**Tray waiter robot: product brief**

**Who and why**
- Restaurant chains that run their own robots and pay for their repairs.
- They want a human-shaped robot on a wheeled base that carries a tray of dishes to the table and draws guests in.

**Use**
- Follows the chain's magnetic floor strip, 30 x 1.2 mm, with 125 kHz tags at the tables.
- Staff send it by Wi-Fi; the guest sends it back by touch.
- Indoor tile, often wet (friction 0.3), with floor joints and 1:12 ramps. Spills and daily wiping.

**Targets**
- 120 robots a year.
- Payload 5 kg, with room for two 200 mm plates. Now and then 100 N, centred on the tray.
- Tray surface 900 to 1,150 mm above the floor.
- At most 1.65 m tall and 620 mm wide; base at most 530 mm across; at most 55 kg.
- Turns on the spot within a 950 mm circle.
- At least 0.5 m/s.
- 24 V supply; 7 hours a charge at a mean 48 W.

**Safety**
- With 100 N on the tray, stands on a 9 degree tilt in any direction.
- From top speed on wet tile, stops within 0.3 m on the level, and within 0.7 m down the ramp with 100 N aboard.
- The stop button works without software. Loss of power also stops the robot.
- Staff can still wheel a stopped robot away.
- Notices people and furniture ahead, at floor and tray level.
- Cannot drive off while charging.

**Service**
- Batteries changed in 15 minutes and a drive in an hour, with hand tools and the figure left on.

**Cost**
- Works cost at most 3,500 euros; at most 20,000 euros for all tooling.

**Maker**
- A general machine builder with machining, sheet-metal, welding and assembly shops. Outside suppliers cast, mould, form and print metals and plastics, and make springs, circuit boards and coatings.

**Design reasoning**

**What the brief comes down to**

The hard case is 100 N on a tray held out in front of a slim figure, at 1 m height, on a small base. It sets the mass layout, the brakes and the frame. The robot may weigh 55 kg, so I spend the mass low down. Coordinates: z up from the floor, the robot faces -y, and the axle lies at y = 0.

**1. A rigid figure on a base that turns**

Moving arms would need motors, bearings and guards, yet the guest can take the dishes himself. The figure is therefore rigid and only the base moves.

Two driven wheels stand 360 mm apart on the middle axis. The tray's front corner then sweeps a radius of about 421 mm, an 842 mm circle. With the axle 130 mm further back, the circle would be about 1,065 mm, over the limit.

**2. Standing up with a loaded tray**

- Four 50 mm castors have their swivels on a 190 mm radius, as far out as they can turn under the skirt.
- Two 12 V, 20 Ah lead-acid blocks (12.6 kg) lie 90 mm behind the axle. The 9.53 mm steel bottom plate adds low mass.
- I estimate the centre of mass at 294 mm high and 9 mm behind the axle. With 100 N on the tray it moves to about 30 mm ahead and 420 mm high. The front castors touch the floor at 148 mm or more, so the robot tips at about 15.6 degrees forward, and at 11 sideways.
- A lithium pack would save about 8.6 kg in the wrong place: forward tipping falls to about 12 degrees. It also costs more, so the price aim and stability both choose lead-acid.

**3. Keeping the driven wheels on the floor**

Rigid wheels among four castors would lift at the foot of a ramp. There the floor falls away by 148 x 157 / 305 / 12 = 6.4 mm. Each drive sits on a swing arm with 5 degrees each way, which gives 82 x sin 5° = 7.1 mm.

A spring of 2 mm wire gives about 60 N at a 150 mm lever. With the drive's own weight, the wheel presses with about 132 N.

The pivot lies only 30 mm above the floor. Braking then leaves 132 / (1 + 0.3 x 30/82) = 119 N on each tyre, and both pass 71 N on wet tile. A pivot at axle height would pass about 64 N and stretch the ramp stop to about 0.83 m.

**4. Drive torque, from floor to motor**

- Need: the ramp pulls with 590 / 12 = 49 N. With about 12 N of rolling drag that is 61 N, or 1.9 N m a wheel.
- Motor: 60 W at 3,000 rpm is 0.19 N m. Through 30:1 at 70% it gives 4.0 N m; the gearhead is rated at 3.5.
- Speed: 100 rpm on a 125 mm wheel is 0.65 m/s.
- Brake: gear losses add to it, so at 70% it gives 0.056 N m x 30 / 0.7 = 2.4 N m a wheel, 77 N in all. Even this one can lift the rear castors on a dry floor: 77 N asks about 32 N m in pitch, 37 with the rolling drag, and 34 lifts them. With 0.08 N m it would be 3.4 N m, 110 N in all, which asks 46 N m on a dry floor.
- Bearings: two 6001s, centred at x = 170 and 182, straddle the tread's middle at 180. The dished hub makes this possible. The gearhead passes torque through a keyed sleeve and doesn't carry the wheel.

**5. A steel frame inside, shells outside**

Load-bearing shells would need thick walls and good joints at every limb. A welded frame is cheaper and stays level.

- Legs: 32 x 2 mm tube, leaning in by 4 degrees. With the castors swung forward, a push that tips the loaded robot is about 590 N x 164 mm = 97 N m, and the load on the tray adds 22. That is 60 a leg: 45 MPa.
- Spine: 40 mm square tube on a 6.35 mm hip plate.
- Arms: 22 x 1.5 mm tube, bent at the elbow. Load and tray ask about 13 N m each; I take 17 for uneven sharing, which gives 37 MPa in the tube and 44 in the 17 mm tongue of its lug. Two M8 screws and two dowels hold each arm level.

**6. A tray that can be wiped and replaced**

The tray is formed black ABS, with a flat of about 460 x 216 mm and short ribs. It rests on two aluminium tubes in a folded aluminium carrier. Six self-sealing screws keep spills out and let the chain replace a scratched tray alone.

**7. Shells at 120 a year**

Injection moulds for more than twenty different shells would break the tooling limit. Size decides:

- Head, pelvis and legs are hollow and large: rotation-moulded PA6, which takes glue and paint.
- Base cover and hatch: rotation-moulded white HDPE, unpainted, as shoes hit them. They are trimmed from the same drum shape, so one mould can serve both.
- Torso halves, tray, visor and base top: thermoformed, with draft so that they leave the tool.
- Hands, feet, joints and waist: sintered PA12, with no tooling. The bores that sit on frame tubes have 0.5 mm for glue and four ribs that centre the tube.

**8. Getting in without taking the figure off**

A one-piece cover could not pass the legs. The base shell is split 65 mm behind the axle. Its top edge lies in a groove between deck and base top, so the cover slides off forward and the hatch backward.

**9. Stop, release and sensing**

The stop button's contact lies in series with the drive relay's coil and both brakes' coils. Holding the power switch at II lifts the brakes while the drives are dead. The charger's plug pulls a relay that cuts the controller.

Three ultrasonic sensors look ahead at 112 mm height. A range sensor in the chest looks over the tray. A Hall bar reads the strip and a tag reader names the table. The touch key reads a hand through the 2.5 mm chest wall.

**Making the metal pieces**

- Plates, flanges and brackets: laser-cut, then bent, tapped or welded as needed.
- Axles, housings, hubs, pins and pillars: turned. Pivot blocks: milled.
- Frame tubes: sawn or bent, welded in jigs. Clamped faces are masked from the powder coat.
- Bought: gearmotors, drivers, castors, batteries, bearings, bushes, switches, sensors and rail devices.

**Cables**

- Battery and motor cables stay in the base.
- One lead climbs inside each leg tube to plugs on the spine.
- Leads to cover, hatch and torso back hang in loops, so that each comes away before it is unplugged.

**Assembly**

1. Build both drives on the bench; fit them, the castors and the electronics to the bottom plate.
2. Join pillars, deck, base top and leg tubes, and lower them on the bottom plate.
3. Slide on the leg shells and pelvis; feed the leads down through the legs.
4. Add spine, waist, head, torso, arms and tray.
5. Slide on the cover. Insert and wire the batteries with the fuse out, then fit battery bar and hatch.

**Check against the brief**

- Payload and 100 N: arms and legs met for static loads, at most 45 MPa against S235's yield of 235. To be worked out, then tested: fatigue of their welds, the hip plate, which a single M8 screw clamps to each leg, and the bottom plate's 14.5 mm wide necks beside the battery well, which cradle, pillars and deck bridge. Two 200 mm plates: met, 400 x 200 mm on a flat of 460 x 216.
- Tray surface: met, 1,025 mm (900 to 1,150).
- Strip, tags, Wi-Fi and touch: to be tested. The Hall bar hangs 42 mm above the strip and reads up to 50.
- Size: met, 1,500 mm tall (limit 1,650), 550 wide (620), base about 485 (530) over the capped charge socket.
- Mass: about 50 kg by estimate (limit 55). The missing relay and hand release come on top; to be weighed.
- Turning circle: met, 842 mm (limit 950). Speed: met, 0.65 m/s (at least 0.5).
- Ramps, floor joints, spills and daily wiping: to be tested. Going up a wet ramp the tyres pass about 89 N, against 61 needed.
- Seven hours at 24 V: 336 of 480 Wh; to be tested with aged batteries.
- Tilt: 11 degrees at worst by estimate; to be tested.
- Stops: 0.18 m and 0.58 m before brake delay; to be tested.
- Stop without software: met by the circuit only while the drive relay's contact is sound. Stop on power loss, charging lock: met by the circuit.
- Moving by hand: missed after a loss of power. Release needs the batteries in place, with some charge left, sound fuses, the breaker on and the charger unplugged. The brakes must get a hand release that staff reach from outside and that springs back; room for it beside the motors has to be found.
- Sensing ahead: to be tested, above all for table edges between the two fields of view. That gap must be drawn first; if an edge fits in it, a further sensor is needed.
- Service times: to be tested. Two screws free the hatch and two the battery bar.
- Cost and tooling: not costed; parts and moulds must be priced before release. Lead-acid batteries, printed small shells and the shared drum mould serve them.

**Weak spots that stay open**

- Nothing watches the sides. In turns the drivers are limited to 2 N m a wheel, about 27 N at the tray's corner. The buyer must be asked whether side sensors are wanted.
- Without rolling drag the emergency stop comes within about 6% of lifting the rear castors; with 12 N of it, they lift on a dry floor. Each brake is ordered matched to its gearhead: under (49 N + 12.7 J / 0.7 m) x 62.5 mm / 2 = 2.1 N m at the wheel the ramp stop outgrows 0.7 m, and over 2.5 the castors lift. That drag lowers the bounds to 1.7 and 2.2, so it must be measured and each brake reset from 2.4 N m before release. Whether it stays between the two as it wears has to be tested, as have stops with 100 N aboard on dry tile and down the ramp, dry and wet.
- The small castors don't climb sills from rest. Which sills lie on the routes is a question for the buyer; they may need larger castors.
- The stop circuit has a single channel. If the relay's contact welds, the motor's 0.19 N m overcomes the brake: a second relay in series, on its own contact of the stop button, must cut the drives too, and neither may stick unnoticed, which takes wires in the back lead and a place still to be found, as both rails are full. The model that follows still lacks this relay and the hand release, and can't be released without both.

design.py (build123d, millimetres) builds the pieces and their assembly, and ends with product, the parts list, where each made piece names the folder of its shop programs. Its other words: bodies: what moves as one, the first standing still; joins: how the copies of a body hold; joints: a tree, each at 0 in the pose drawn; stops: copies that meet at the end of a range; rolls: how it runs on the floor; springs: their two ends; cables: drawn only; order: each copy with the way it comes from, and how far; show: about six seconds of the product at work; along: threaded on before the wire is fixed; carries: the load of its use; yearly: how many are made in a year; spec: the ratings, loads, sizes and flows of such a product; drives: what moves each axis; tools: tool points with their payload. Part 1 of 4:

FILE: design.py
"""Humanoid tray waiter: a rigid figure on a round two-wheel base that follows a magnetic strip."""
import functools
import math
from bisect import bisect
from itertools import accumulate

from build123d import *


# The robot faces -y and its left is +x. The shells are cut from one skin, so they share the robot's origin, on the floor between the wheels.

# ---- Stock
THIN, THICK, HEAVY, SEAT_T = 1.9, 6.35, 7.94, 4.76  # sheet and plate gauges
BEND_R, EDGE = 2, 0.3  # inside radius of bends, edge break of small turned pieces and of the edge strips
CLEAR = {3: 3.4, 4: 4.5, 5: 5.5, 6: 6.6, 8: 9}  # clearance holes for screws
PITCH = {3: 0.5, 4: 0.7, 5: 0.8, 6: 1, 8: 1.25}
CLINCH_HOLE = {3: 4.2, 4: 5.4}  # for self-clinching nuts and standoffs
INSERT_L = {3: 6, 4: 8}  # heat-set inserts, in holes of d + 1
STANDOFF_L = 8  # self-clinching, flush with the sheet's back
DOWEL_L, DOWEL_FIT = 16, 0.02  # ISO 2338: one piece is reamed so much under the dowel and holds it, the other so much over

# ---- Chassis
PLATE_Z, PLATE_R, PLATE_T = 70, 224, 9.53  # the plate lies on the castors, and backs the skirt against kicks
PLATE_TOP = PLATE_Z + PLATE_T
PILLAR_D, PILLAR_L, PILLAR_TAP = 16, 108, 18
PILLARS = [(s * x, y) for s in (1, -1) for x, y in ((104, 68), (82, -98))]
DECK_Z, DECK_R = PLATE_TOP + PILLAR_L, 163
DECK_TOP = DECK_Z + HEAVY
DECK_WINDOWS = [(0, 0, 96, 130), (0, 118, 120, 40), (0, -118, 120, 40)]  # x, y, width, length
CABLE_HOLE = 24
# The castors stand as far out as they can swivel under the skirt, and the batteries lie behind the axle, against the tray's load.
# With 100 N on the tray it tips at 15.6 degrees forward and 11 sideways (20.5 and 13 with 5 kg). An emergency stop then asks 32 N m, and 34 would lift the rear castors.
# A dead stop of the front castors from 0.65 m/s puts 5.6 J into pitching; 7.9 would overturn it, with the wheel springs' help counted.
CASTOR_R, CASTOR_ANGLES, CASTOR_PITCH, CASTOR_TRAIL, CASTOR_D = 190, (26, -26, 135, -135), 48, 23, 50  # angles from the front
CASTORS = [tuple(Vector(0, -CASTOR_R).rotate(Axis.Z, angle))[:2] for angle in CASTOR_ANGLES]
CASTOR_HOLES = [tuple(Vector(i * CASTOR_PITCH / 2, j * CASTOR_PITCH / 2 - CASTOR_R).rotate(Axis.Z, angle))[:2] for angle in CASTOR_ANGLES for i in (1, -1) for j in (1, -1)]
BATTERY, BATTERY_Y = (77, 181, 167), 90  # a 12 V 20 Ah block with both terminals toward the hatch, where they are wired; each slides out backward on its own
TERMINAL_X, TERMINAL_Y, TERMINAL_W, TERMINAL_DEEP = 11, 81, 12, 14
WELL, END_PAD, END_PAD_T = (157, 185), (150, 9), 3.18  # it takes batteries that are 1 over size; foam at its ends is squeezed by 37%
PAD, PAD_X, PAD_Y, PAD_T = (14, 90), 60, 45, 4.76  # felt strips under the deck: the batteries slide along them, and are held down
WELL_FRONT, WELL_BACK = BATTERY_Y - WELL[1] / 2, BATTERY_Y + WELL[1] / 2
CRADLE_Y, CRADLE_Z, CRADLE_L, CRADLE_TAB, CRADLE_TAB_X, CRADLE_SCREW_X = 48, 14.5, 272, 28, 102, 92
CRADLE_HOLES = [(sx * CRADLE_SCREW_X, sy * (CRADLE_L - CRADLE_TAB) / 2) for sx in (1, -1) for sy in (1, -1)]
BATTERY_Z = CRADLE_Z + THIN
KEEPER_W, KEEPER_H, KEEPER_L = 20, 50, 2 * CRADLE_TAB_X  # the battery bar, which shuts the well and ties the plate's two rear lobes
KEEPER_Y = WELL_BACK + KEEPER_W / 2
KEEPER_HOLES = [(s * CRADLE_SCREW_X, KEEPER_Y) for s in (1, -1)]
GEAR_BAY, WHEEL_BAY, ARM_BAY, MOTOR_BAY = (93, 50), (157, 68), 141, 60  # the plate's cut-outs: from x and to y; from x; to -y

# ---- Drive, along x from the middle of the robot
WHEEL_X, WHEEL_D, WHEEL_W, TYRE_BORE = 180, 125, 36, 105
RIM_D = TYRE_BORE - 0.1  # less the tread's bond line
AXLE_Z = WHEEL_D / 2
GEAR_X, GEAR_W, GEAR_L = 137, 60, 42  # the gearhead's face, square and length
MOTOR_W, MOTOR_L, STAGE_L, BRAKE_L, MOTOR_RISE = 42, 85, 18, 27, 40  # first gear stage, motor and brake lie in line, and rise toward the front at this angle
MOTOR_END = GEAR_W / 2 + STAGE_L + MOTOR_L + BRAKE_L
PILOT_D, PILOT_L, SHAFT_L, BOLT_CIRCLE = 32, 2, 16, 70
WEB_T, RIM_T, HUB_D, HUB_END, WEB_HOLE_D, WEB_HOLE_R = 6, 5, 30, 206, 20, 31
WEB_X, WEB_GAP = WHEEL_X + WHEEL_W / 2 - WEB_T, 2  # the hub's web, and its running clearance to the bearing housing
FLANGE_D, FLANGE_T, HOUSING_D, HOUSING_END, HOUSING_BORE = 82, 8, 40, WEB_X - WEB_GAP, 24
AXLE_D, KEYED_BORE, BEARING_D, BEARING_W = 12, 12.03, 28, 8  # bearing 6001
BEARING_X, BEARING_SEAT_D, AXLE_SEAT_D = (166, 178), BEARING_D + 0.01, AXLE_D + 0.005  # H7 and k5: the turning rings are tight, and the standing ones slide in by hand
BORE_GROOVE_D, BORE_GROOVE_W = 29.4, 1.3  # DIN 472, 28
AXLE_FROM, AXLE_TO, COLLAR_D, AXLE_TAP = 153.5, HUB_END - 0.5, 16, 12
KEY_W, KEY_L, KEY_DEEP, KEYWAY_TO = 4, 10, 2.5, 7.8  # DIN 6885 A
KEY_X = (147, 160, 199)  # gearhead shaft, axle's inner end, hub
COUPLING_X, COUPLING_L, COUPLING_D = 140, 25, 22
RING_L, RING_BORE = WEB_X - BEARING_X[1] - BEARING_W, 12.1
HOUSING_L, HOUSING_SEAT, HOUSING_GROOVE = HOUSING_END - GEAR_X, BEARING_X[0] - GEAR_X, BEARING_X[1] + BEARING_W - GEAR_X
AXLE_L, AXLE_COLLAR = AXLE_TO - AXLE_FROM, (BEARING_X[0] + BEARING_W - AXLE_FROM, BEARING_X[1] - AXLE_FROM)
HUB_L = HUB_END - WHEEL_X + WHEEL_W / 2
ARM_PLATE_X = GEAR_X + FLANGE_T
ARM_MID = ARM_PLATE_X + THICK / 2
PIVOT_Y, PIVOT_Z, PIVOT_D = -82, 30, 10  # the pivot lies low, so that braking takes little load off the wheel
DROOP, BUMP = 5, 5  # the swing gives the wheel 7 mm each way; the foot and the crest of a 1:12 ramp ask 6.4
ARM_R, ARM_NOSE_R, ARM_ROOT_R, TAIL_Y = 44, 12, 26, 50
PIN_COLLAR, PIN_PLAY, SHAFT_GROOVE_D, SHAFT_GROOVE_W, PIN_END = 3, 0.15, 9.6, 1.1, 2.5  # DIN 471, 10
BUSH_D, BUSH_OVER, BUSH_L, BUSH_FLANGE_D, BUSH_FLANGE_T = 16, 0.04, 10, 22, 3  # s7 in H7
BLOCK_L, BLOCK_W, BLOCK_LOW, BLOCK_PITCH, BLOCK_TAP = 26, 26, 12, 14, 7.5
BLOCK_DOWEL_D, BLOCK_DOWEL_PITCH, BLOCK_REAM = 4, 17, 8  # two dowels set the wheel's toe within 0.1 degree
BLOCK_SLOT_L, BLOCK_SLOT_DEEP = 4.6, 7.5  # the rear dowel stands in a slot that points at the front one, and takes up the scatter of their distance
PIN_X = ARM_PLATE_X + THICK
BLOCK_X = PIN_X + PIN_COLLAR + PIN_PLAY + BUSH_FLANGE_T + BLOCK_L / 2
PIN_L = PIN_COLLAR + 2 * (PIN_PLAY + BUSH_FLANGE_T) + BLOCK_L  # to its groove
PIN_RUN_D, PIN_TIP = PIVOT_D - 0.04, PIN_L + SHAFT_GROOVE_W + PIN_END
BLOCK_HOLES = [(s * (BLOCK_X + k * BLOCK_PITCH / 2), PIVOT_Y) for s in (1, -1) for k in (-1, 1)]
BLOCK_DOWELS = [(s * BLOCK_X, PIVOT_Y + k * BLOCK_DOWEL_PITCH / 2) for s in (1, -1) for k in (-1, 1)]
SPRING_Y, SEAT_Z, SEAT_W, SEAT_FROM, SEAT_TO, SEAT_SLOT = 68, 109, 24, 36, 87, (27, 11)
SPRING_D, SPRING_WIRE, SPRING_COILS, SPRING_FREE, SPRING_FITTED = 22, 2, 10, 75, 45  # 61 N, which gives 132 N on the floor, and 84 N at full droop
CUP_D, CUP_T, CUP_SKIRT_D, CUP_SKIRT_L, CUP_BORE = 24, 3, 17, 15, 8.5
SPRING_Z = SEAT_Z + SEAT_T
CUP_Z = SPRING_Z + SPRING_FITTED
BUFFER_D, BUFFER_L = 16, 16  # one under and one over each spring seat
GUIDE_BOLTS = [(s * ARM_MID, SPRING_Y) for s in (1, -1)]  # a spanner backs them out of the plate under the deck; the drive then comes out sideways

# ---- Electrics in the base
BOARD_T, BOARD_CORNER = 1.6, 3
CONTROLLER, CONTROLLER_Y, CONTROLLER_Z, CONTROLLER_PITCH = (136, 84), -150, 140, (126, 74)  # it stands upright, with its plugs toward the front, just inside the cover
CONTROLLER_HOLES = [(i * CONTROLLER_PITCH[0] / 2, j * CONTROLLER_PITCH[1] / 2) for i in (1, -1) for j in (1, -1)]
SOCKETS = {"right brake": (-51, 34), "supply": (-38, 34), "front": (-14, 34), "back": (10, 34), "relay": (32, 34), "left brake": (51, 34),
           "right sonar": (-51, -34), "right driver": (-33, -34), "middle sonar": (-16, -34), "tags": (-2, -34), "guide": (13, -34), "left driver": (33, -34), "left sonar": (51, -34)}
STAND_Y, STAND_FOOT, ANTENNA_NOTCH = CONTROLLER_Y + STANDOFF_L, 24, (26, 50)  # the controller's bracket
STAND_W, STAND_H = CONTROLLER[0] + 4, CONTROLLER_Z + CONTROLLER[1] / 2 + 2 - PLATE_TOP
STAND_HOLES = [(s * 28, STAND_Y + 14) for s in (1, -1)]
DRIVER, DRIVER_X, DRIVER_Y, DRIVER_PITCH = (80, 50, 30), 44, -56, 72
DRIVER_HOLES = [(s * (DRIVER_X + k * DRIVER_PITCH / 2), DRIVER_Y) for s in (1, -1) for k in (-1, 1)]
RAIL_L, RAIL_X, RAIL_Y, RAIL_Z, RAIL_PITCH = 64, 113, 92, 133.5, 26  # top-hat rail 35 x 7.5 to EN 60715, one at each side of the batteries
RAIL_BRACKET_W, RAIL_BRACKET_H, RAIL_FOOT, RAIL_FOOT_SCREWS = 40, 73, 30, (11, 23)
RAIL_FOOT_HOLES = [(s * RAIL_X, RAIL_Y + y) for s in (1, -1) for y in RAIL_FOOT_SCREWS]
DEVICE_H, DEVICE_DEEP = 78, 66
DEVICES = {"Fuse holder": (90.5, 17.5), "Breaker": (108.5, 17.5), "Relay": (129, 22.5), "Minus terminal": (-90, 13), "Control fuse": (-101.5, 8), "Charge fuse": (-110.5, 8), "Charge relay": (-124, 17.5),
           "Charge diode": (-137.5, 8)}  # x, width
GUIDE, GUIDE_Y, GUIDE_Z, GUIDE_PITCH = (96, 12, 24), -201, 43, 52  # it reads a 30 mm strip from 10 to 50 mm, and lies behind the skirt
GUIDE_BRACKET_W, GUIDE_FOOT, GUIDE_LEG, GUIDE_SCREW_Z = 70, 28, 25, 53
GUIDE_FOOT_HOLES = [(s * 20, -182) for s in (1, -1)]
GUIDE_NOTCH = 14
TAG, TAG_Y, TAG_PITCH, TAG_CABLE_HOLE = (40, 30, 12), -107, 30, 12
TAG_HOLES = [(s * TAG_PITCH / 2, TAG_Y) for s in (1, -1)]
SPACER_D, SPACER_L = 12, 21

# ---- Base cover
COVER_WALL, TOP_T = 4, 3
COVER_TOP = DECK_TOP + COVER_WALL
COVER = [(211, 32), (222, 46), (232, 72), (238, 112), (229, 149), (204, 181), (164, COVER_TOP)]  # radius, z
COVER_ENDS = [(0.7, 0, 0.7), (-1, 0, 0)]  # its ways at the bottom and the top
COVER_R, PORT_Z = COVER[3]
SKIRT_Z, SKIRT_R = 52, 225  # its lower edge, under which the castors swivel
SEAM_Y, SEAM_GAP = 65, 0.5  # behind the heels: the cover slides off forward and the hatch backward, with the robot standing
TOP_R = 169
TOP_SPACER, TOP_SPACER_T, COVER_PLAY = (308, 280, 130), 4.75, 0.5  # width, length, corner radius; round it, cover and hatch lie in a groove between deck and base top
TOP_Z = DECK_TOP + TOP_SPACER_T
BOSS = [(0, 30), (30, 30), (56, 24), (64, 4), (72, 4), (75, 0)]  # radius, height: the round boss between the feet
BOSS_CORNER = 4
TOP_HOLES = [(s * x, y) for s in (1, -1) for x, y in ((133, -62), (115, 51))]  # under the feet
PORT_ANGLES, PORT_HOLE, BEZEL_D, BEZEL_L, SONAR_D = (-30.5, 0, 30.5), 20, 25, 14, 16
CLIP_W, CLIP_RAMP, CLIP_BARB, CLIP_DEEP = 6, 5, 0.6, 4.6  # the bezel's two barbs: its sleeve goes oval to let them pass, and the sensor then locks it
VENT, VENT_Z, VENT_PITCH = (38, 6), 140, (46, 12)  # in the hatch
COVER_SCREW_ANGLES, HATCH_SCREW_ANGLE = (97.5, 102.5), 110  # from the front
BRACKET_R, BRACKET_FOOT_X, BRACKET_FOOT_T = 224, 200, 5  # a bracket backs each seam; it stays on the cover, and passes outside the tyre
BRACKET = [(WHEEL_BAY[1], PLATE_TOP), (92, PLATE_TOP), (92, 124), (21, 124), (21, 100), (48, 100)]  # y, z
BRACKET_HOLES = [(s * 205.5, 77) for s in (1, -1)]
CHARGE_HOLE, CHARGE_ANGLE, CHARGE_IN, CHARGE_NUT = 16.5, 235, 4.8, 4.7  # GX16; its flange lies so far inside the widest line
CHARGE_PLUGS = (-150, 92)  # on the bottom plate, just behind the seam: the socket's lead parts here

# ---- Frame of the figure
TUBE_D, TUBE_WALL, LEG_X, LEG_RISE, LEG_LEAN = 32, 2, 122, 680, 4
LEG_FLANGE_D, LEG_FLANGE_FLAT, LEG_BOLT_CIRCLE, LEG_CAP_D = 80, 31, 60, 29  # the cap's weld lies in the step, and is dressed flush with the tube
LEG_Z = DECK_TOP + HEAVY
LEG_WAY = Vector(-math.sin(math.radians(LEG_LEAN)), 0, math.cos(math.radians(LEG_LEAN)))
LEG_L = LEG_RISE / LEG_WAY.Z
HIP_X = LEG_X + LEG_WAY.X * LEG_L
LEG_EXIT, GROMMET_HOLE = 24, 16  # the cables leave so far under the top
LEG_BOLTS = [(s * LEG_X + i * LEG_BOLT_CIRCLE / 8 ** 0.5, j * LEG_BOLT_CIRCLE / 8 ** 0.5) for s in (1, -1) for i in (1, -1) for j in (1, -1)]
HIP_PLATE_Z, HIP_PLATE_R, HIP_END_R = LEG_Z + LEG_RISE + HEAVY, 36, 18
SPINE_W, SPINE_WALL, SPINE_L, BOX_R = 40, 2, 388, 3
SPINE_Z = HIP_PLATE_Z + THICK
SPINE_TOP, NECK_T = SPINE_Z + SPINE_L, 6
NECK_TOP = SPINE_TOP + NECK_T
NECK_HOLES = [(sx * 33, sy * 16) for sx in (1, -1) for sy in (1, -1)]  # neck, head and bracket are screwed together on the bench
NECK_PILOTS, NECK_PILOT_D, NECK_PILOT_L, NECK_PILOT_BORE, NECK_PILOT_HOLE = [(0, s * 36) for s in (1, -1)], 18, 7, 14, 18.5  # they locate head and bracket, and the eyes' lead passes through one
NECK_SOCKET_Z, COLLAR_SCREW_Z = 1195, 1207  # the neck's square socket slides over the spine, and one screw crosses both
PLUGS, PLUGS_Z, LEAD_NOTCH = (22, 10, 26), 1072, 10  # the leads from the legs end in plugs on the spine's front and back
BAR_Z, BAR_W, BAR_H, BAR_L, BAR_SCREW_X, HIP_KEY_HOLE = 1160, 30, 40, 112, 46, 16  # hip screw and driver pass down through each bar
BAR_END_X = SPINE_W / 2 + BAR_L
BEAD_ROOM = 3  # round the bar, in the upper arm: the bar end's weld stands 1.5 proud at most
ARM_D, ARM_WALL, ARM_PITCH, ELBOW_R, ARM_REACH = 22, 1.5, 22, 55, 175
ARM_X = BAR_END_X + PLATE_T + HEAVY / 2
ARM_TOP = BAR_Z - BAR_H / 2 - 6
LUG_W, LUG_ABOVE, LUG_IN, PLUG_WELD_D, PLUG_WELD_IN = 26, 21, 30, 6, 13  # the plug welds are dressed flush
ARM_DOWEL_D, ARM_DOWEL_PITCH, ARM_DOWEL_IN = 5, 16, 9  # two dowels level the tray within 0.1 degree and bear 120 N m; 10 kg on the tray asks 17
ARM_KEY_HOLE, MAGNET, MAGNET_POST_D = 14, (10, 3), 13.4  # the shoulder cap's magnets cling to the arm screws
SLEEVE_D, STOP_PANEL = 8, 5  # the back mount's sleeves through the shoulder bars, and the wall that it makes under the stop button
MAGNET_X = ARM_X + HEAVY / 2 + 8
PALM_W, PALM_L, PALM_IN, PALM_PITCH, PALM_WELD_PITCH = 17, 125, 40, 50, 20
PALM_WELDS = (PLUG_WELD_IN, PLUG_WELD_IN + PALM_WELD_PITCH)  # from the tube's end: two pairs of plug welds, one behind the other, hold the palm plate level

# ---- Tray
TRAY_Y, TRAY_L, TRAY_W, TRAY_R, CARRIER_Z, CARRIER_H = -220, 496, 250, 12, 1000, 35
ARM_Z = CARRIER_Z - SPACER_L - HEAVY / 2
CARRIER_L, STRIP_H, STRIP_T = 468, 29, 0.91
BEARER_W, BEARER_WALL, BEARER_R, BEARER_L, BEARER_Y = 20, 1.5, 2, 456, 58
TRAY_T, TRAY_RIM, TRAY_SLOPE = 2.75, 8, 5
RIB_PITCH, RIB_COUNT, RIB_W, RIB_H, RIB_L = (22, 26), (20, 8), 12, 1.5, 18  # the floor's pattern of short ribs
TRAY_DEEP = CARRIER_H - THIN - BEARER_W
END_WALL, END_SCREW_X, END_SCREW_Y, TONGUE = 4, 222, 30, (34, 14, 10)
FITTING_W, FITTING_T, FITTING_LIP, FITTING_TOP, FITTING_DROP, FITTING_SCREW = 60, 18, 27, 28, 52, (18, 17)
CARRIER_HOLES = [(s * ARM_X, k * PALM_PITCH / 2) for s in (1, -1) for k in (1, -1)]
END_HOLES = [(s * END_SCREW_X, k * END_SCREW_Y) for s in (1, -1) for k in (1, -1)]
TRAY_SCREW_X, TRAY_SCREW_PITCH, POST_D, POST_FOOT = 198, 95, 9, 4  # three sealing screws at each end of the floor, between two rows of ribs
TRAY_HOLES = [(s * TRAY_SCREW_X, k * TRAY_SCREW_PITCH) for s in (1, -1) for k in (1, 0, -1)]
TRAY_FLOOR = CARRIER_H - TRAY_DEEP

# ---- Skin. A row is (z, x from, x to, y from, y to, fullness
WALL, LEG_WALL, TORSO_WALL, PRINT_WALL, BOSS_D, PAD_D = 3, 4, 2.5, 2, 12, 26
FLUTE_R = 4  # of the grooves that are moulded in
GAP, BOND = 0.3, 0.1  # between shells that slide together, and in a glue line
FILL, LEAD_IN, CRUSH_RIB = 0.5, 1, 2  # the gap that polyurethane adhesive fills on coated tubes and on the free side of formed sheet; those bores' chamfer, and their ribs' width
HEAD = [(0, 1500), (55, 1490), (96, 1463), (121, 1430), (137, 1395), (145, 1355), (141, 1325), (128, 1306), (100, 1292), (55, 1286), (0, 1285)]  # radius, z
HEAD_R, HEAD_DEPTH = max(HEAD)[0], 0.9  # the depth is this share of the width
HEAD_MIDDLE, HEAD_FLOOR = 1375, NECK_TOP + WALL
VISOR = [(0, 1490), (46, 1481), (81, 1456), (104, 1419), (114, 1376), (109, 1347), (88, 1333), (45, 1326), (0, 1325)]  # x, z
VISOR_T, VISOR_LOW = 2.2, 1330  # it is bonded on the face; its lower edge is straight
WINDOW, WINDOW_CORNER = [(84, 1340), (106, 1372), (92, 1428), (62, 1464), (26, 1479)], 20  # under the visor
EYE, EYE_CORNER, EYE_BACK = [(7, 1389), (13, 1397), (57, 1409), (65, 1403), (51, 1376), (28, 1377)], 5, -91
HEAD_BRACKET_Y, HEAD_BRACKET_BACK, HEAD_BRACKET_W, HEAD_BRACKET_WING, HEAD_BRACKET_TOP = -78, 52, 90, (134, 60, 10), 1416
EYE_BOARD, EYE_BOARD_X, EYE_BOARD_Z, EYE_BOARD_HOLES = (60, 52), 36, 1386, [(-25, -8), (25, -8)]
EYE_SOCKETS = [(-9, -20), (9, -20)]
NECK = [(62, NECK_TOP), (63, 1283), (62, 1272), (57, 1260), (53, 1255), (54.5, 1252), (50, 1248), (55, 1244), (62, 1239), (62, 1221)]  # radius, z
TORSO = [(990, -74, 74, -63, 60, 2.8), (1030, -84, 84, -71, 65, 2.8), (1062, -92, 92, -78, 71, 2.9), (1080, -104, 104, -84, 77, 3), (1100, -116, 116, -92, 84, 3.1), (1120, -119, 119, -97, 88, 3.3),
         (1160, -119, 119, -101, 88, 3.3), (1195, -119, 119, -90, 88, 3.4), (1216, -118, 118, -74, 80, 3.5), (1230, -99, 99, -59, 72, 3.3), (1241, -74, 74, -44, 58, 2.8), (1253, -38, 38, -22, 34, 2.6)]
SEAM_PAST, BACK_EDGE = 25, 1062  # each half is widest so far beyond the seam, which gives it draft
PLATE_STEP, PLATE_LINE = 2.5, 3.3  # the chest plates stand above the abdomen, with a groove along their edge
CHEST_EDGE = [(12, 1150), (30, 1126), (52, 1104), (76, 1086), (91, 1079)]
CHEST_EDGE_SIDE = 1076
CHEST_CREASE, CREASE_DEEP = [(110, 1163), (97, 1150), (84, 1139), (70, 1129)], 0.8
ABDOMEN_EDGE = [(0, 1010), (34, 1036), (71, 1058), (110, 1064)]
STERNUM = [(z, -45, 45, y, y + 90, 2) for z, y in ((1000, -59), (1030, -70), (1062, -79), (1080, -85), (1100, -92), (1120, -96), (1150, -94))]
CHEST_Z, CHEST_Y, CHEST_D, CHEST_T, CHEST_L, CHEST_BORE, CHEST_HOLE = 1156, -103, 39, 2, 7, 35, 48
GRILLE_HOLE, GRILLE_R, GRILLE_COUNT = 4, 12.5, 14
RANGER_D, RANGER_L, RANGER_LEAD_Y, RANGER_LEAD_HOLE = 14, 17, -90, 7  # the range sensor in the insert's middle looks out over the tray; its lead leaves sideways
SPEAKER_Y, SPEAKER_W, SPEAKER_PITCH, SPEAKER_FLANGE = -83, 52, 42, 2
BACK_Y, STOP_Z, STOP_HOLE, SWITCH_Z, SWITCH_HOLE, COUNTERBORE = TORSO[6][4], 1177, 22.5, 1134, 20, 8.5
STOP_BOSS_HOLE, STOP_NUT_ROOM = 36, 32  # the back mount comes through the shell, so that the button's nut clamps it alone
TOUCH_Y, TOUCH_Z, TOUCH_LEAN, TOUCH_D, TOUCH_T = -83.8, 1114, 9, 18, 3  # the guest's key lies parallel to the chest, and reads a hand through its 2.5 mm
TOUCH_PAD_D, TOUCH_PAD_T = 12, 8  # conductive foam, squeezed by 25 to 40%, brings its electrode to the wall
TOUCH = Location((0, TOUCH_Y, TOUCH_Z), (90 + TOUCH_LEAN, 0, 0))
BACK_HOLES = [(0, STOP_Z, STOP_BOSS_HOLE), (0, SWITCH_Z, SWITCH_HOLE), *((s * BAR_SCREW_X, BAR_Z, COUNTERBORE) for s in (1, -1))]
NECK_HOLE = 2 * (NECK[-1][0] + GAP)
WAIST = [(935, -97, 97, -62, 62, 2.5), (955, -86, 86, -58, 58, 2.5), (985, -72, 72, -53, 53, 2.4), (1012, -71, 71, -52, 52, 2.4), (1040, -75, 75, -55, 55, 2.4), (1070, -68, 68, -52, 52, 2.4)]
WAIST_SCREWS, WAIST_PILOT, HEAD_SEAT = [(s * 44, 980) for s in (1, -1)], (9, 2), 6
WAIST_SLOT = 1.2  # the back's left socket and screw hole are so much longer than wide, and take up the scatter of the pilots' distance
PELVIS = [(783, -42, 42, -20, 22, 2.6), (789, -56, 56, -36, 38, 2.6), (803, -74, 74, -51, 53, 2.6), (830, -97, 97, -64, 68, 2.6), (870, -114, 114, -72, 76, 2.6), (897, -115, 115, -72, 76, 2.6),
          (915, -109, 109, -70, 72, 2.6), (935, -101, 101, -66, 66, 2.5)]
PELVIS_HOLE, PELVIS_HOLE_X, PELVIS_PLAY, PELVIS_NOTCH = 40, HIP_X + 2, 2, (24, 104)  # for the leg tubes, round the hip plate, and for the leads beside it
HIP_ZONE = [(25, 779), (120, 907), (200, 907), (200, 700), (25, 700)]  # x, z: beyond the groin
THIGH_EDGE, THIGH_R = [(30, 733), (81, 804), (138, 905)], 6
HIP = [(735, 47, 140, -55, 55, 2.4), (765, 42, 142, -58, 58, 2.4), (790, 31, 142, -58, 58, 2.4), (830, 33, 138, -56, 56, 2.4), (870, 52, 130, -45, 45, 2.3), (900, 88, 120, -20, 20, 2.2)]
LEG = [(312, 84, 152, -36, 36, 2.7), (330, 83, 152, -36, 37, 2.7), (365, 82, 155, -38, 42, 2.6), (400, 78, 159, -42, 50, 2.5), (450, 70, 164, -47, 57, 2.5), (482, 68, 165, -49, 55, 2.5),
       (515, 70, 159, -48, 47, 2.6), (555, 65, 159, -56, 44, 2.6), (598, 66, 151, -49, 45, 2.6), (622, 60, 153, -50, 49, 2.5), (655, 50, 156, -56, 56, 2.4), (700, 41, 157, -62, 62, 2.4),
       (732, 40, 156, -64, 64, 2.4), (770, 41, 153, -65, 65, 2.4), (811, 48, 148, -62, 62, 2.4), (850, 66, 140, -52, 52, 2.3), (872, 84, 134, -39, 39, 2.2), (888, 104, 127, -20, 20, 2.1)]
KNEE_X, KNEE_LINE_DEEP, SPIGOT_HOLE, SPIGOT_L = 112, 1.8, 46, 10
KNEE_LINES = [[(-90, 600), (-60, 603), (-30, 609), (0, 614), (30, 615), (60, 613), (90, 612)],  # angle from the front, z
              [(-90, 511), (-68, 515), (-45, 521), (-24, 516), (-2, 513), (19, 517), (39, 524), (64, 517), (90, 513)]]
SHIN_LINE, SHIN_ANGLE, SHIN_LINE_DEEP = [320, 335, 365, 400, 435, 470, 498, 511], 57, 1.2  # z: a groove down each edge of the shin plate
SPIGOT_D, GLUE_HOLE = SPIGOT_HOLE - 2 * GAP, 3
ANKLE = [(296, 83, 153, -37, 37, 2.7), (304, 82, 154, -38, 38, 2.7), (312, 81, 155, -39, 39, 2.7)]
FOOT_X, FOOT_SPLAY = 124, 9  # the rows of foot and sole lie about this x, with the toes turned out
FOOT = [(211, -45, 46, -112, 63, 3.6), (226, -44, 46, -111, 62, 3.6), (242, -43, 45, -98, 58, 3.4), (258, -43, 42, -75, 53, 3.2), (276, -43, 38, -54, 48, 3), (296, -44, 32, -41, 44, 2.8)]
CUFF_Z, CUFF_STEP = 274, 1.2  # the foot steps in under the ankle
SOLE_Z = TOP_Z + TOP_T
SOLE = [(SOLE_Z, -46, 46, -112, 63, 3.6), (207, -47, 48, -114, 65, 3.6), (211, -46, 47, -113, 64, 3.6)]
SHOULDER_X, SHOULDER_Z, SHOULDER = 126, 1139, (66, 54, 80)  # centre and half axes of the cap
CAP_ZONE = [(121, 1158), (178, 1222), (215, 1222), (215, 1046), (121, 1136)]
BALL_ZONE = [(120, 1141), (200, 1066), (200, 1240), (120, 1240)]
UPPER_ARM = [(944, 130, 162, -16, 16, 2.2), (951, 124, 168, -23, 23, 2.3), (973, 121, 171, -27, 27, 2.4), (1020, 121, 171, -28, 28, 2.4), (1090, 121, 173, -31, 31, 2.5), (1150, 121, 174, -33, 33, 2.5)]
# The forearm's rows run forward from the elbow: (-y, x from, x to, z from, z to, fullness)
FOREARM = [(-18, 118, 174, 939, 988, 2.5), (-8, 113, 179, 933, 994, 2.6), (12, 110, 182, 930, 997, 2.6), (50, 109, 183, 931, 998, 2.6), (105, 113, 179, 941, 997, 2.5), (150, 120, 172, 954, 995, 2.4),
           (172, 120, 171, 956, 994, 2.4), (195, 111, 172, 957, 995, 2.7), (230, 101, 170, 958, 995, 3), (260, 99, 168, 960, 993, 3.2), (274, 106, 162, 967, 987, 3)]
WRIST, WRIST_D, WRIST_L = FOREARM[6][0], 29, 12
FINGERS = [(109, 64, 975), (125, 76, 972), (141, 74, 972), (157, 62, 976)]  # x, length, z at the root
FINGER_D, KNUCKLE_Y, THUMB, THUMB_WAY, THUMB_L = 16, -248, (158, -188, 980), (0.6, -1, 0), 64


# ---- Sculpted bodies
def ring_of(s, u0, u1, v0, v1, n):
    """Evenly spaced points on a rounded outline across the axis at s."""
    def spot(t):
        c, d = math.cos(t), math.sin(t)
        r = (abs(c) ** n + abs(d) ** n) ** (-1 / n)
        return Vector((u0 + u1 + (u1 - u0) * r * c) / 2, (v0 + v1 + (v1 - v0) * r * d) / 2, s)
    return [spot(k * math.pi / 10) for k in range(3, 23)]


def section(points):
    return Wire([Edge.make_spline(points, periodic=True, parameters=list(range(len(points) + 1)))])


def even(rows, low, high, count):
    """Rows at even steps from low to high, on curves that pass through the given ones and never overshoot them."""
    steps = [math.hypot(b[0] - a[0], max(abs(v - u) for u, v in zip(a[1:5], b[1:5]))) for a, b in zip(rows, rows[1:])]
    rates = [[(v - u) / h for u, v in zip(a, b)] for a, b, h in zip(rows, rows[1:], steps)]
    slopes = [rates[0], *([2 * p * q / (p + q) if p * q > 0 else 0 for p, q in zip(a, b)] for a, b in zip(rates, rates[1:])), rates[-1]]
    run = [0, *accumulate(steps)]

    def row(s):
        k = min(bisect(run, s) - 1, len(steps) - 1)
        h, t = steps[k], (s - run[k]) / steps[k]
        return [(1 + 2 * t) * (1 - t) ** 2 * a + t * (1 - t) ** 2 * h * p + t * t * (3 - 2 * t) * b + t * t * (t - 1) * h * q for a, b, p, q in zip(rows[k], rows[k + 1], slopes[k], slopes[k + 1])]

    spots = [run[-1] * k / 400 for k in range(401)]
    first, last = (min(spots, key=lambda s: abs(row(s)[0] - level)) for level in (low, high))
    fine = [row(first + (last - first) * k / (count - 1)) for k in range(count)]
    return [[low, *fine[0][1:]], *fine[1:-1], [high, *fine[-1][1:]]]


def at_level(line, s):
    k = min(max(bisect([p.Z for p in line], s) - 1, 0), len(line) - 2)
    return line[k] + (line[k + 1] - line[k]) * ((s - line[k].Z) / (line[k + 1].Z - line[k].Z))


@functools.cache
def lofted(rows, inset, start, end):
    rings = [ring_of(*row) for row in even(rows, rows[0][0] + start, rows[-1][0] - end, 60 if len(rows) > 3 else 5)]
    if inset:  # each point moves along the skin's normal, so that the wall is even
        fine = [ring_of(*row) for row in even(rows, rows[0][0], rows[-1][0], 120)]
        near = list(zip(fine[:1] + fine, fine, fine[1:] + fine[-1:]))
        lines = [[here[j] + (above[j] - below[j]).cross(here[(j + 1) % 20] - here[j - 1]).normalized() * inset for below, here, above in near] for j in range(20)]
        rings = [[at_level(line, ring[0].Z) for line in lines] for ring in rings]
    return Solid.make_loft([section(ring) for ring in rings])


def body(rows, inset=0, start=0, end=0, at=Plane.XY):
    """A smooth solid through the rows, so far inside them; start and end move its end faces inward."""
    return at * lofted(tuple(rows), inset, start, end)


def block(x0, x1, y0, y1, z0, z1):
    return Solid.make_box(x1 - x0, y1 - y0, z1 - z0, Plane((x0, y0, z0)))


def rod(start, way, d, length):
    return Solid.make_cylinder(d / 2, length, Plane(start, z_dir=way))


def glue_seat(mouth, way, d, length):
    """The room for a tube of that diameter: a bore with a lead-in, whose four crush ribs centre the tube in its glue."""
    place, lead = Plane(mouth, z_dir=way), LEAD_IN + FILL - BOND
    ribs = [place * block(-d, d, -CRUSH_RIB / 2, CRUSH_RIB / 2, 0, length).rotate(Axis.Z, angle) for angle in (45, -45)]
    return rod(mouth, way, d + 2 * FILL, length).cut(*ribs) + rod(mouth, way, d + 2 * BOND, length) + Solid.make_cone(d / 2 + BOND + lead, d / 2 + BOND, lead, place)


def prism(outline, grow=0, y0=-200, y1=200):
    """An outline in x and z, as corners or a wire, drawn out along y."""
    wire = outline if isinstance(outline, Wire) else Wire.make_polygon(outline)
    wire = wire.offset_2d(grow, kind=Kind.INTERSECTION) if grow else wire
    return Solid.extrude(Plane.XZ.offset(-y0) * Face(wire), (0, y1 - y0, 0))


def both_sides(half):
    """An outline's half at +x, followed by its mirror image."""
    return [*half, *((-x, z) for x, z in reversed(half) if x)]


@functools.cache
def head_body(inset=0):
    line = Edge.make_spline([(r, 0, z) for r, z in HEAD], tangents=[(1, 0, 0), (-1, 0, 0)])
    spots = [line.position_at(k / 24) + line.tangent_at(k / 24).cross(Vector(0, -1, 0)) * inset for k in range(25)]
    line = Edge.make_spline(spots, tangents=[(1, 0, 0), (-1, 0, 0)])
    egg = Solid.revolve(Face(Wire([line, Edge.make_line(spots[-1], spots[0])])), 360, Axis.Z).rotate(Axis.Z, 70)
    return egg.transform_geometry(Matrix([[1, 0, 0, 0], [0, (HEAD_R * HEAD_DEPTH - inset) / (HEAD_R - inset), 0, 0], [0, 0, 1, 0]]))


def visor_outline():
    line = Edge.make_spline(VISOR, tangents=[(1, 0, 0), (-1, 0, 0)])
    return Wire([line, mirrored(line)])


def rounded(corners, radius):
    wire = Wire.make_polygon(corners)
    return Face(wire).fillet_2d(radius, wire.vertices()).outer_wire()


def eye_outline(side, grow=0):
    wire = rounded([(side * x, z) for x, z in EYE], EYE_CORNER)
    return wire.offset_2d(grow) if grow else wire


def met(skin, start, way, lift=0):
    """Where a ray from outside meets a skin, or so far above it."""
    point, normal = min(skin.find_intersection_points(Axis(start, way)), key=lambda hit: (hit[0] - Vector(start)).length)
    return point + normal * lift


def flute(points, grow=0, closed=False, across=(0, 0, 1)):
    """The rounds that leave a groove along the points; grown by a wall, they leave the bead behind the groove."""
    path, count = Edge.make_spline(points, periodic=closed), 2 * len(points)
    circles = [Wire.make_circle(FLUTE_R + grow, Plane(path @ (k / count), (path % (k / count)).cross(Vector(across)), path % (k / count))) for k in range(count + 1)]
    return [Solid.make_loft(part) for part in ((circles[:len(points) + 1], circles[len(points):]) if closed else (circles,))]


def head_skin(inset=0):
    """The head on its flat floor, as it leaves the mould, or the room so far inside it."""
    return head_body(inset) & block(-200, 200, -200, 200, NECK_TOP + inset, 1600)


def abdomen_outline():
    """What is left of the torso's front, seen from ahead."""
    return Wire.make_polygon(both_sides([*ABDOMEN_EDGE, (140, ABDOMEN_EDGE[-1][1]), (140, 1300)]))


def torso_body(side, inset=0):
    """The loft of the front (-1) or the back (1)."""
    rows = [(z, x0, x1, -deep, deep + 2 * SEAM_PAST, n) for z, x0, x1, y0, y1, n in TORSO for deep in [-y0 if side < 0 else y1]]
    return body(rows, inset, start=-inset / 4, end=-inset / 4).rotate(Axis.Z, 90 + 90 * side)


@functools.cache
def chest_skin(inset=0):
    """The torso's front with its plates, grooves and sternum, as the tool forms it, or the room so far inside it."""
    plain, lift = torso_body(-1), FLUTE_R - PLATE_LINE
    below = prism(both_sides([*CHEST_EDGE, (104, CHEST_EDGE_SIDE), (140, CHEST_EDGE_SIDE), (140, 950)]))
    skin = torso_body(-1, inset) - (below - torso_body(-1, PLATE_STEP + inset) - body(STERNUM, inset))
    for s in (1, -1):
        edge = [met(plain, (s * x, -200, z), BACK, lift) for x, z in [(7, CHEST_Z + 2), *CHEST_EDGE]] + [met(plain, (s * 200, y, CHEST_EDGE_SIDE - y / 20), (-s, 0, 0), lift) for y in (-18, 5, SEAM_PAST)]
        crease = [met(plain, (s * x, -200, z), BACK, FLUTE_R - (CREASE_DEEP if 0 < k < len(CHEST_CREASE) - 1 else -0.3)) for k, (x, z) in enumerate(CHEST_CREASE)]
        skin -= flute(edge, inset) + flute(crease, inset)
    return skin


def leg_zone(grow=0):
    """All under the thigh's upper edge."""
    (x0, z0), _, (x1, z1) = THIGH_EDGE
    rest = Wire.make_polygon([(x1, z1), (220, z1), (220, 280), (x0, 280), (x0, z0)], close=False)
    return prism(Wire([Edge.make_three_point_arc(*THIGH_EDGE), *rest.edges()]), grow)


@functools.cache
def leg_skin(inset=0):
    """Thigh, knee and shin as they leave the mould, or the room so far inside them."""
    skin = (body(LEG, inset, start=0.9 * inset, end=inset) & leg_zone(-inset)).solid()
    faces = skin.faces().filter_by(GeomType.CYLINDER) + (skin.faces().filter_by(Plane.XY) if inset else [])  # the powder rounds the room's floor too
    skin = skin.fillet(THIGH_R - inset, faces.edges())
    for line in KNEE_LINES:
        ways = [(Vector(FRONT).rotate(Axis.Z, angle), z) for angle, z in [*line, *((180 - a, z) for a, z in line[-2:0:-1])]]
        skin -= flute([met(body(LEG), Vector(KNEE_X, 0, z) + way * 100, -way, FLUTE_R - KNEE_LINE_DEEP) for way, z in ways], inset, closed=True)
    for s in (1, -1):
        way, middle = Vector(FRONT).rotate(Axis.Z, s * SHIN_ANGLE), (LEG[0][1] + LEG[0][2]) / 2
        lifts = [FLUTE_R - (SHIN_LINE_DEEP if z in SHIN_LINE[1:-1] else -0.3) for z in SHIN_LINE]  # it runs out at both ends
        skin -= flute([met(body(LEG), Vector(middle, 0, z) + way * 100, -way, lift) for z, lift in zip(SHIN_LINE, lifts)], inset, across=way)
    return skin


def pelvis_skin(inset=0):
    return body(PELVIS, inset, start=inset, end=inset).cut(prism(HIP_ZONE, inset), mirrored(prism(HIP_ZONE, inset)))


def shoulder_body(inset=0):
    a, b, c = (half - inset for half in SHOULDER)
    ball = Solid.make_sphere(1).rotate(Axis.Z, 180)
    return ball.transform_geometry(Matrix([[a, 0, 0, SHOULDER_X], [0, b, 0, 0], [0, 0, c, SHOULDER_Z]]))


def finger(root, heading, length):
    """It runs level from its root and curls up until its tip is just under the carrier."""
    root, way = Vector(root), Vector(heading).normalized()
    tip = root + way * length + Vector(0, 0, CARRIER_Z - 4 - root.Z)
    path = Edge.make_spline([root, tip], tangents=[way, way + Vector(0, 0, 1.1)])
    sizes = [(0, 0.8), (0.15, 0.93), (0.3, 0.97), (0.5, 0.96), (0.7, 0.92), (0.85, 0.86), (0.94, 0.7), (1, 0.3)]
    across = way.cross(Vector(0, 0, 1))
    return Solid.make_loft([Wire.make_circle(f * FINGER_D / 2, Plane(path.position_at(t), across, path.tangent_at(t))) for t, f in sizes])


def cover_line(inset=0):
    """The base cover's section in x and z, so far inside its outer face."""
    line = Edge.make_spline([(r, 0, z) for r, z in COVER], tangents=COVER_ENDS, scale=False)
    spots = [line.position_at(k / 16) + line.tangent_at(k / 16).cross(Vector(0, 1, 0)) * inset for k in range(17)]
    return Edge.make_spline(spots, tangents=COVER_ENDS, scale=False)


def cover_body(inset=0):
    """The base cover as a closed solid."""
    line = cover_line(inset)
    low, high = line @ 0, line @ 1
    rest = Wire.make_polygon([high, (0, 0, high.Z), (0, 0, low.Z), low], close=False)
    return Solid.revolve(Face(Wire([line, *rest.edges()])), 360, Axis.Z)


def folded(corners, radius, thickness):
    """The section of a sheet whose right-hand face runs through the corners, with that radius on its middle line."""
    line = Wire.make_polygon(corners, close=False)
    line = line.offset_2d(thickness / 2, kind=Kind.INTERSECTION, side=Side.LEFT, closed=False)
    ends = [line.position_at(0), line.position_at(1)]
    line = line.fillet_2d(radius, [v for v in line.vertices() if min((Vector(v) - e).length for e in ends) > 0.01])
    sides = [line.offset_2d(thickness / 2, side=side, closed=False) for side in (Side.LEFT, Side.RIGHT)]
    tips = [[min((w.position_at(0), w.position_at(1)), key=lambda p: (p - e).length) for w in sides] for e in ends]
    return Face(Wire([*sides[0].edges(), *sides[1].edges(), *(Edge.make_line(*pair) for pair in tips)]))


def on_leg(z):
    """The point of the left leg tube's axis at the height z."""
    return Vector(LEG_X, 0, LEG_Z) + LEG_WAY * ((z - LEG_Z) / LEG_WAY.Z)


def along_leg(z, d, length):
    return rod(on_leg(z), LEG_WAY, d, length)


def mirrored(shape):
    return shape.mirror(Plane.YZ)


FOOT_PLANE = Plane(Location((FOOT_X, 0, 0), (0, 0, FOOT_SPLAY)))
FRONT, BACK, UP, DOWN, LEFT, RIGHT = (0, -1, 0), (0, 1, 0), (0, 0, 1), (0, 0, -1), (1, 0, 0), (-1, 0, 0)
ON_FLOOR = (Align.CENTER, Align.CENTER, Align.MIN)


def insert_hole(at, way, size=4):
    return rod(at, way, size + 1, INSERT_L[size] + 4)


def half(side, seam=0):
    """All that lies before (-1) or behind (1) a seam of that width."""
    return block(-200, 200, *sorted((side * seam / 2, side * 200)), 700, 1600)


HEAD_HOLES = [*((x, y, NECK_PILOT_HOLE) for x, y in NECK_PILOTS), *((x, y, CLEAR[4]) for x, y in NECK_HOLES)]
NECK_SOCKET = SPINE_W / 2 + GAP  # from the axis to its inner faces


def make_head():  # rotation-moulded; its floor is clamped between neck and head bracket
    with BuildPart() as head:
        add(head_skin())
        add(head_skin(WALL), mode=Mode.SUBTRACT)
        add(prism(rounded(both_sides(WINDOW), WINDOW_CORNER), y1=0), mode=Mode.SUBTRACT)
        add([rod((x, y, NECK_TOP - 1), UP, d, 2 * WALL) for x, y, d in HEAD_HOLES], mode=Mode.SUBTRACT)
    return head.part


def make_visor():  # formed from smoked acrylic
    with BuildPart() as visor:
        add(head_body(-BOND - VISOR_T) & prism(visor_outline(), y1=-20))
        split(bisect_by=Plane.XY.offset(VISOR_LOW))
        add(head_body(-BOND), mode=Mode.SUBTRACT)
        add([prism(eye_outline(side)) for side in (1, -1)], mode=Mode.SUBTRACT)
    return visor.part


@functools.cache
def make_left_eye():  # a blue lens, flush with the visor, on a light box
    with BuildPart() as eye:
        add(prism(eye_outline(1, 2), y1=EYE_BACK) & head_body(BOND))
        add(prism(eye_outline(1, -BOND), y1=EYE_BACK) & head_body(-BOND - VISOR_T))
        add(prism(eye_outline(1, -0.5), y1=EYE_BACK + 1) & head_body(2), mode=Mode.SUBTRACT)
    return eye.part


def make_right_eye():
    with BuildPart() as eye:
        add(mirrored(make_left_eye()))
    return eye.part


def make_neck():
    inner = [(NECK[0][0] - WALL, SPINE_TOP), *((r - PRINT_WALL - 0.5, z) for r, z in NECK[2:4] + NECK[6:7] + NECK[8:])]
    with BuildPart() as neck:
        with BuildSketch(Plane.XZ):
            with BuildLine():
                Polyline((0, NECK_TOP), *NECK[:2])
                Spline(*NECK[1:5])
                Polyline(*NECK[4:], *inner[::-1], (0, SPINE_TOP), (0, NECK_TOP))
            make_face()
        revolve(axis=Axis.Z)
        with BuildSketch(Plane.XY.offset(NECK_SOCKET_Z)):
            RectangleRounded(2 * (NECK_SOCKET + WALL), 2 * (NECK_SOCKET + WALL), BOX_R + WALL)
            RectangleRounded(2 * NECK_SOCKET, 2 * NECK_SOCKET, BOX_R - 1, mode=Mode.SUBTRACT)
        extrude(amount=SPINE_TOP - NECK_SOCKET_Z)
        chamfer(neck.faces().sort_by(Axis.Z)[0].inner_wires()[0].edges(), LEAD_IN)
        add([rod((x, y, NECK_TOP), UP, NECK_PILOT_D, NECK_PILOT_L) for x, y in NECK_PILOTS])
        chamfer(neck.edges().group_by(Axis.Z)[-1], LEAD_IN)
        add(rod((0, -NECK_SOCKET, COLLAR_SCREW_Z), FRONT, BOSS_D, INSERT_L[4]))
        add([insert_hole((0, -NECK_SOCKET - INSERT_L[4], COLLAR_SCREW_Z), BACK), rod((0, NECK_SOCKET, COLLAR_SCREW_Z), BACK, CLEAR[4], WALL)], mode=Mode.SUBTRACT)
        for spots, d in ((NECK_HOLES, CLEAR[4]), (NECK_PILOTS, NECK_PILOT_BORE)):
            add([rod((x, y, SPINE_TOP), UP, d, NECK_T + NECK_PILOT_L) for x, y in spots], mode=Mode.SUBTRACT)
    return neck.part


def torso_openings():
    """For the neck and the shoulder bars."""
    return [rod((0, 0, NECK[-1][1] - 2), UP, NECK_HOLE, 40), block(-130, 130, -BAR_W / 2 - GAP, BAR_W / 2 + GAP, BAR_Z - BAR_H / 2 - GAP, BAR_Z + BAR_H / 2 + GAP)]


def make_torso_front():  # formed from ABS
    with BuildPart() as torso:
        add(chest_skin() & half(-1, GAP))
        add(chest_skin(TORSO_WALL), mode=Mode.SUBTRACT)
        add(prism(abdomen_outline()), mode=Mode.INTERSECT)
        add([*torso_openings(), rod((0, CHEST_Y - 5, CHEST_Z), BACK, CHEST_HOLE, 25)], mode=Mode.SUBTRACT)
    return torso.part

def make_torso_back():  # formed from ABS
    with BuildPart() as torso:
        add(torso_body(1) & half(1, GAP))
        add(torso_body(1, TORSO_WALL), mode=Mode.SUBTRACT)
        split(bisect_by=Plane.XY.offset(BACK_EDGE))
        add([*torso_openings(), *(rod((x, BACK_Y + 5, z), FRONT, d, 20) for x, z, d in BACK_HOLES)], mode=Mode.SUBTRACT)
    return torso.part


def make_speaker_mount():  # bonded in the torso's front, where its rim shows round the insert; its legs are screwed to the shoulder bars
    legs = [(s * BAR_SCREW_X, BAR_Z) for s in (1, -1)]
    screws = [(i * SPEAKER_PITCH / 2, SPEAKER_Y, CHEST_Z + j * SPEAKER_PITCH / 2) for i in (1, -1) for j in (1, -1)]
    with BuildPart() as mount:
        add(rod((0, SPEAKER_Y, CHEST_Z), FRONT, CHEST_HOLE - 2 * BOND, SPEAKER_Y - CHEST_Y))
        fillet(mount.edges().sort_by(Axis.Y)[0], 2.5)
        with BuildSketch(Plane.XZ.offset(-SPEAKER_Y)):
            with Locations((0, CHEST_Z)):
                RectangleRounded(SPEAKER_W + 2, SPEAKER_W + 2, 6)
            with Locations((0, BAR_Z)):
                SlotCenterToCenter(2 * BAR_SCREW_X, PAD_D + 2)
            with Locations((0, (CHEST_Z + TOUCH_Z) / 2)):
                SlotCenterToCenter(CHEST_Z - TOUCH_Z, TOUCH_D + 2, rotation=90)
        extrude(amount=WALL)
        add([rod(p, FRONT, 9, INSERT_L[3] + 2.5) for p in screws])
        add([rod((x, SPEAKER_Y, z), BACK, BOSS_D, -SPEAKER_Y - BAR_W / 2) for x, z in legs])
        add([rod((x, SPEAKER_Y, z), FRONT, PAD_D, 30) & torso_body(-1, TORSO_WALL + FILL) for x, z in legs])
        add([rod((0, SPEAKER_Y, CHEST_Z), FRONT, d, deep) for d, deep in ((CHEST_BORE, 30), (SPEAKER_W - 9, 8))], mode=Mode.SUBTRACT)
        add(TOUCH * rod((0, 0, 0), DOWN, TOUCH_D + 10, WALL))  # the touch key's seat, with a hole for its plug
        add([TOUCH * rod((0, 0, 0), way, d, 2 * WALL) for way, d in ((UP, TOUCH_D + 5), (DOWN, COUNTERBORE))], mode=Mode.SUBTRACT)
        add(rod((0, RANGER_LEAD_Y, CHEST_Z), LEFT, RANGER_LEAD_HOLE, CHEST_HOLE / 2 + 1), mode=Mode.SUBTRACT)
        add([*(rod(p, FRONT, 4, INSERT_L[3] + 1.2) for p in screws), *(insert_hole((x, -BAR_W / 2, z), FRONT) for x, z in legs)], mode=Mode.SUBTRACT)
    return mount.part


def make_back_mount():  # bonded in the torso's back: it takes a blow on the stop button to the shoulder bars, and its sleeves carry the bar screws' force
    feet = [Vector(s * BAR_SCREW_X, BAR_W / 2, BAR_Z) for s in (1, -1)]
    with BuildPart() as mount:
        with BuildSketch(Plane.XZ.offset(-BACK_Y)):
            with Locations((0, STOP_Z - 4)):
                RectangleRounded(2 * BAR_SCREW_X - BOSS_D, 2 * STOP_HOLE, 8)
        extrude(amount=STOP_PANEL + WALL)
        add([post for foot in feet for post in (rod(foot, BACK, BOSS_D + 1, BACK_Y), rod((foot.X, BACK_Y - 10, BAR_Z), BACK, PAD_D, 10))])
        add(torso_body(1, TORSO_WALL + FILL), mode=Mode.INTERSECT)
        add(rod((0, BACK_Y, STOP_Z), FRONT, STOP_BOSS_HOLE - 4 * BOND, STOP_PANEL))
        add([rod(foot, FRONT, SLEEVE_D, BAR_W - SPINE_WALL) for foot in feet])
        add([bore for foot in feet for bore in (rod(foot - (0, BAR_W, 0), BACK, CLEAR[4], BACK_Y), rod(foot + (0, HEAD_SEAT, 0), BACK, COUNTERBORE, BACK_Y))], mode=Mode.SUBTRACT)
        add([rod((0, BACK_Y, STOP_Z), FRONT, STOP_HOLE, STOP_PANEL), rod((0, BACK_Y - STOP_PANEL, STOP_Z), FRONT, STOP_NUT_ROOM, WALL)], mode=Mode.SUBTRACT)
    return mount.part


def make_chest_insert():  # the speaker's grille, round the range sensor's sleeve
    with BuildPart() as insert:
        Cylinder(CHEST_D / 2, CHEST_T, align=ON_FLOOR)
        fillet(insert.edges().sort_by(Axis.Z)[-1], 1.2)
        with BuildSketch():
            Circle(CHEST_BORE / 2 - BOND)
            Circle(CHEST_BORE / 2 - PRINT_WALL, mode=Mode.SUBTRACT)
            Circle(RANGER_D / 2 + PRINT_WALL)
        extrude(amount=-CHEST_L)
        with PolarLocations(GRILLE_R, GRILLE_COUNT):
            Hole(GRILLE_HOLE / 2)
        Hole(RANGER_D / 2 + BOND)
        chamfer(insert.edges().group_by(Axis.Z)[0], EDGE)
    return insert.part


def waist_half(side):
    """A half of the waist, with two bosses that end at the seam and a rib whose notches take the spine and a lead."""
    z = WAIST_SCREWS[0][1]
    rib = block(-120, 120, -80, 80, z - 1.5, z + 1.5) - block(-SPINE_W / 2 - GAP, SPINE_W / 2 + GAP, -SPINE_W / 2, SPINE_W / 2, z - 3, z + 3)
    rib -= block(-LEAD_NOTCH / 2, LEAD_NOTCH / 2, -SPINE_W / 2 - LEAD_NOTCH, SPINE_W / 2 + LEAD_NOTCH, z - 3, z + 3)
    return (body(WAIST) & half(side)) - body(WAIST, PRINT_WALL, start=-1, end=-1).cut(rib, *(rod((x, 0, z), (0, side, 0), BOSS_D + 1, 80) for x, z in WAIST_SCREWS))


def make_waist_front():
    with BuildPart() as waist:
        add(waist_half(-1))
        add([rod((x, 0, z), BACK, WAIST_PILOT[0], WAIST_PILOT[1]) for x, z in WAIST_SCREWS])
        add([insert_hole((x, WAIST_PILOT[1], z), FRONT) for x, z in WAIST_SCREWS], mode=Mode.SUBTRACT)
    return waist.part


def make_waist_back():
    steps = [(0, WAIST_PILOT[0] + GAP, WAIST_PILOT[1]), (0, CLEAR[4], HEAD_SEAT), (HEAD_SEAT, COUNTERBORE, 80)]  # from y, diameter, length
    slotted, (x, z) = WAIST_SCREWS
    with BuildPart() as waist:
        add(waist_half(1))
        for y, d, length in steps:
            add(rod((x, y, z), BACK, d, length), mode=Mode.SUBTRACT)
            with BuildSketch(Plane.XZ.offset(-y)):
                with Locations(slotted):
                    SlotCenterToCenter(WAIST_SLOT, d)
            extrude(amount=-length, mode=Mode.SUBTRACT)
    return waist.part


def pelvis_opening():
    with BuildSketch(mode=Mode.PRIVATE) as opening:
        add(hip_plate_outline(PELVIS_PLAY))
        RectangleRounded(*PELVIS_NOTCH, 9)
    return opening.sketch


def make_pelvis():  # rotation-moulded; it is bonded between the hips
    with BuildPart() as pelvis:
        add(pelvis_skin())
        add(pelvis_skin(WALL), mode=Mode.SUBTRACT)
        with BuildSketch(Plane.XY.offset(PELVIS[-1][0])):  # the hip plate goes in through the top
            add(pelvis_opening())
        extrude(amount=-2 * WALL, mode=Mode.SUBTRACT)
        add([rod((s * PELVIS_HOLE_X, 0, PELVIS[0][0]), UP, PELVIS_HOLE, 110) for s in (1, -1)], mode=Mode.SUBTRACT)
    return pelvis.part


@functools.cache
def make_left_hip():  # it centres the thigh on the leg tube and carries the pelvis; its bore is glued from above
    mouth = 762
    sleeve = along_leg(mouth, SPIGOT_D, 140)
    with BuildPart() as hip:
        add(body(HIP) - leg_zone() + sleeve)
        add(prism(HIP_ZONE), mode=Mode.INTERSECT)
        add((body(HIP, PRINT_WALL) & prism(HIP_ZONE, -PRINT_WALL)).cut(leg_zone(PRINT_WALL), sleeve), mode=Mode.SUBTRACT)
        add([glue_seat(on_leg(mouth), LEG_WAY, TUBE_D, 40), along_leg(779, SPIGOT_D - 2 * PRINT_WALL, 140)], mode=Mode.SUBTRACT)
        add([rod((58, s * 31, 826), (0.8, 0, -0.6), 10, 7).translate((-1, 0, 0.75)) for s in (1, -1)], mode=Mode.SUBTRACT)  # powder holes
    return hip.part


@functools.cache
def make_left_leg():  # rotation-moulded
    with BuildPart() as leg:
        add(leg_skin())
        add(leg_skin(LEG_WALL), mode=Mode.SUBTRACT)
        add([along_leg(LEG[0][0] - 5, SPIGOT_HOLE, 2 * SPIGOT_L), along_leg(755, SPIGOT_HOLE, 120)], mode=Mode.SUBTRACT)
    return leg.part


@functools.cache
def make_left_ankle():  # it joins foot and shin, and centres both on the leg tube
    low, high = ANKLE[0][0] - SPIGOT_L, ANKLE[-1][0] + SPIGOT_L
    with BuildPart() as ankle:
        add(body(ANKLE))
        add(along_leg(low, SPIGOT_D, high - low))
        chamfer([e for e in ankle.edges().filter_by(GeomType.CIRCLE) if abs(e.radius - SPIGOT_D / 2) < 0.01], 1)
        add(glue_seat(on_leg(low), LEG_WAY, TUBE_D, high - low), mode=Mode.SUBTRACT)
        add(rod(on_leg(ANKLE[1][0]), BACK, GLUE_HOLE, 50), mode=Mode.SUBTRACT)  # the glue is injected once the leg is in place
    return ankle.part


def foot_body(inset, top):
    """The foot with its cuff, or the room so far inside it and so far under its top."""
    shoe, cuff = (body(FOOT, inset + step, start=-inset / 2, end=top, at=FOOT_PLANE) for step in (0, CUFF_STEP))
    return (shoe & block(0, 250, -200, 200, 0, CUFF_Z - inset)) + (cuff & block(0, 250, -200, 200, CUFF_Z - inset, 400))


@functools.cache
def make_left_foot():
    with BuildPart() as foot:
        add(foot_body(0, 0))
        add(foot_body(PRINT_WALL, SPIGOT_L / 2), mode=Mode.SUBTRACT)
        add(along_leg(FOOT[-1][0] - 2 * SPIGOT_L, SPIGOT_HOLE, 3 * SPIGOT_L), mode=Mode.SUBTRACT)
    return foot.part
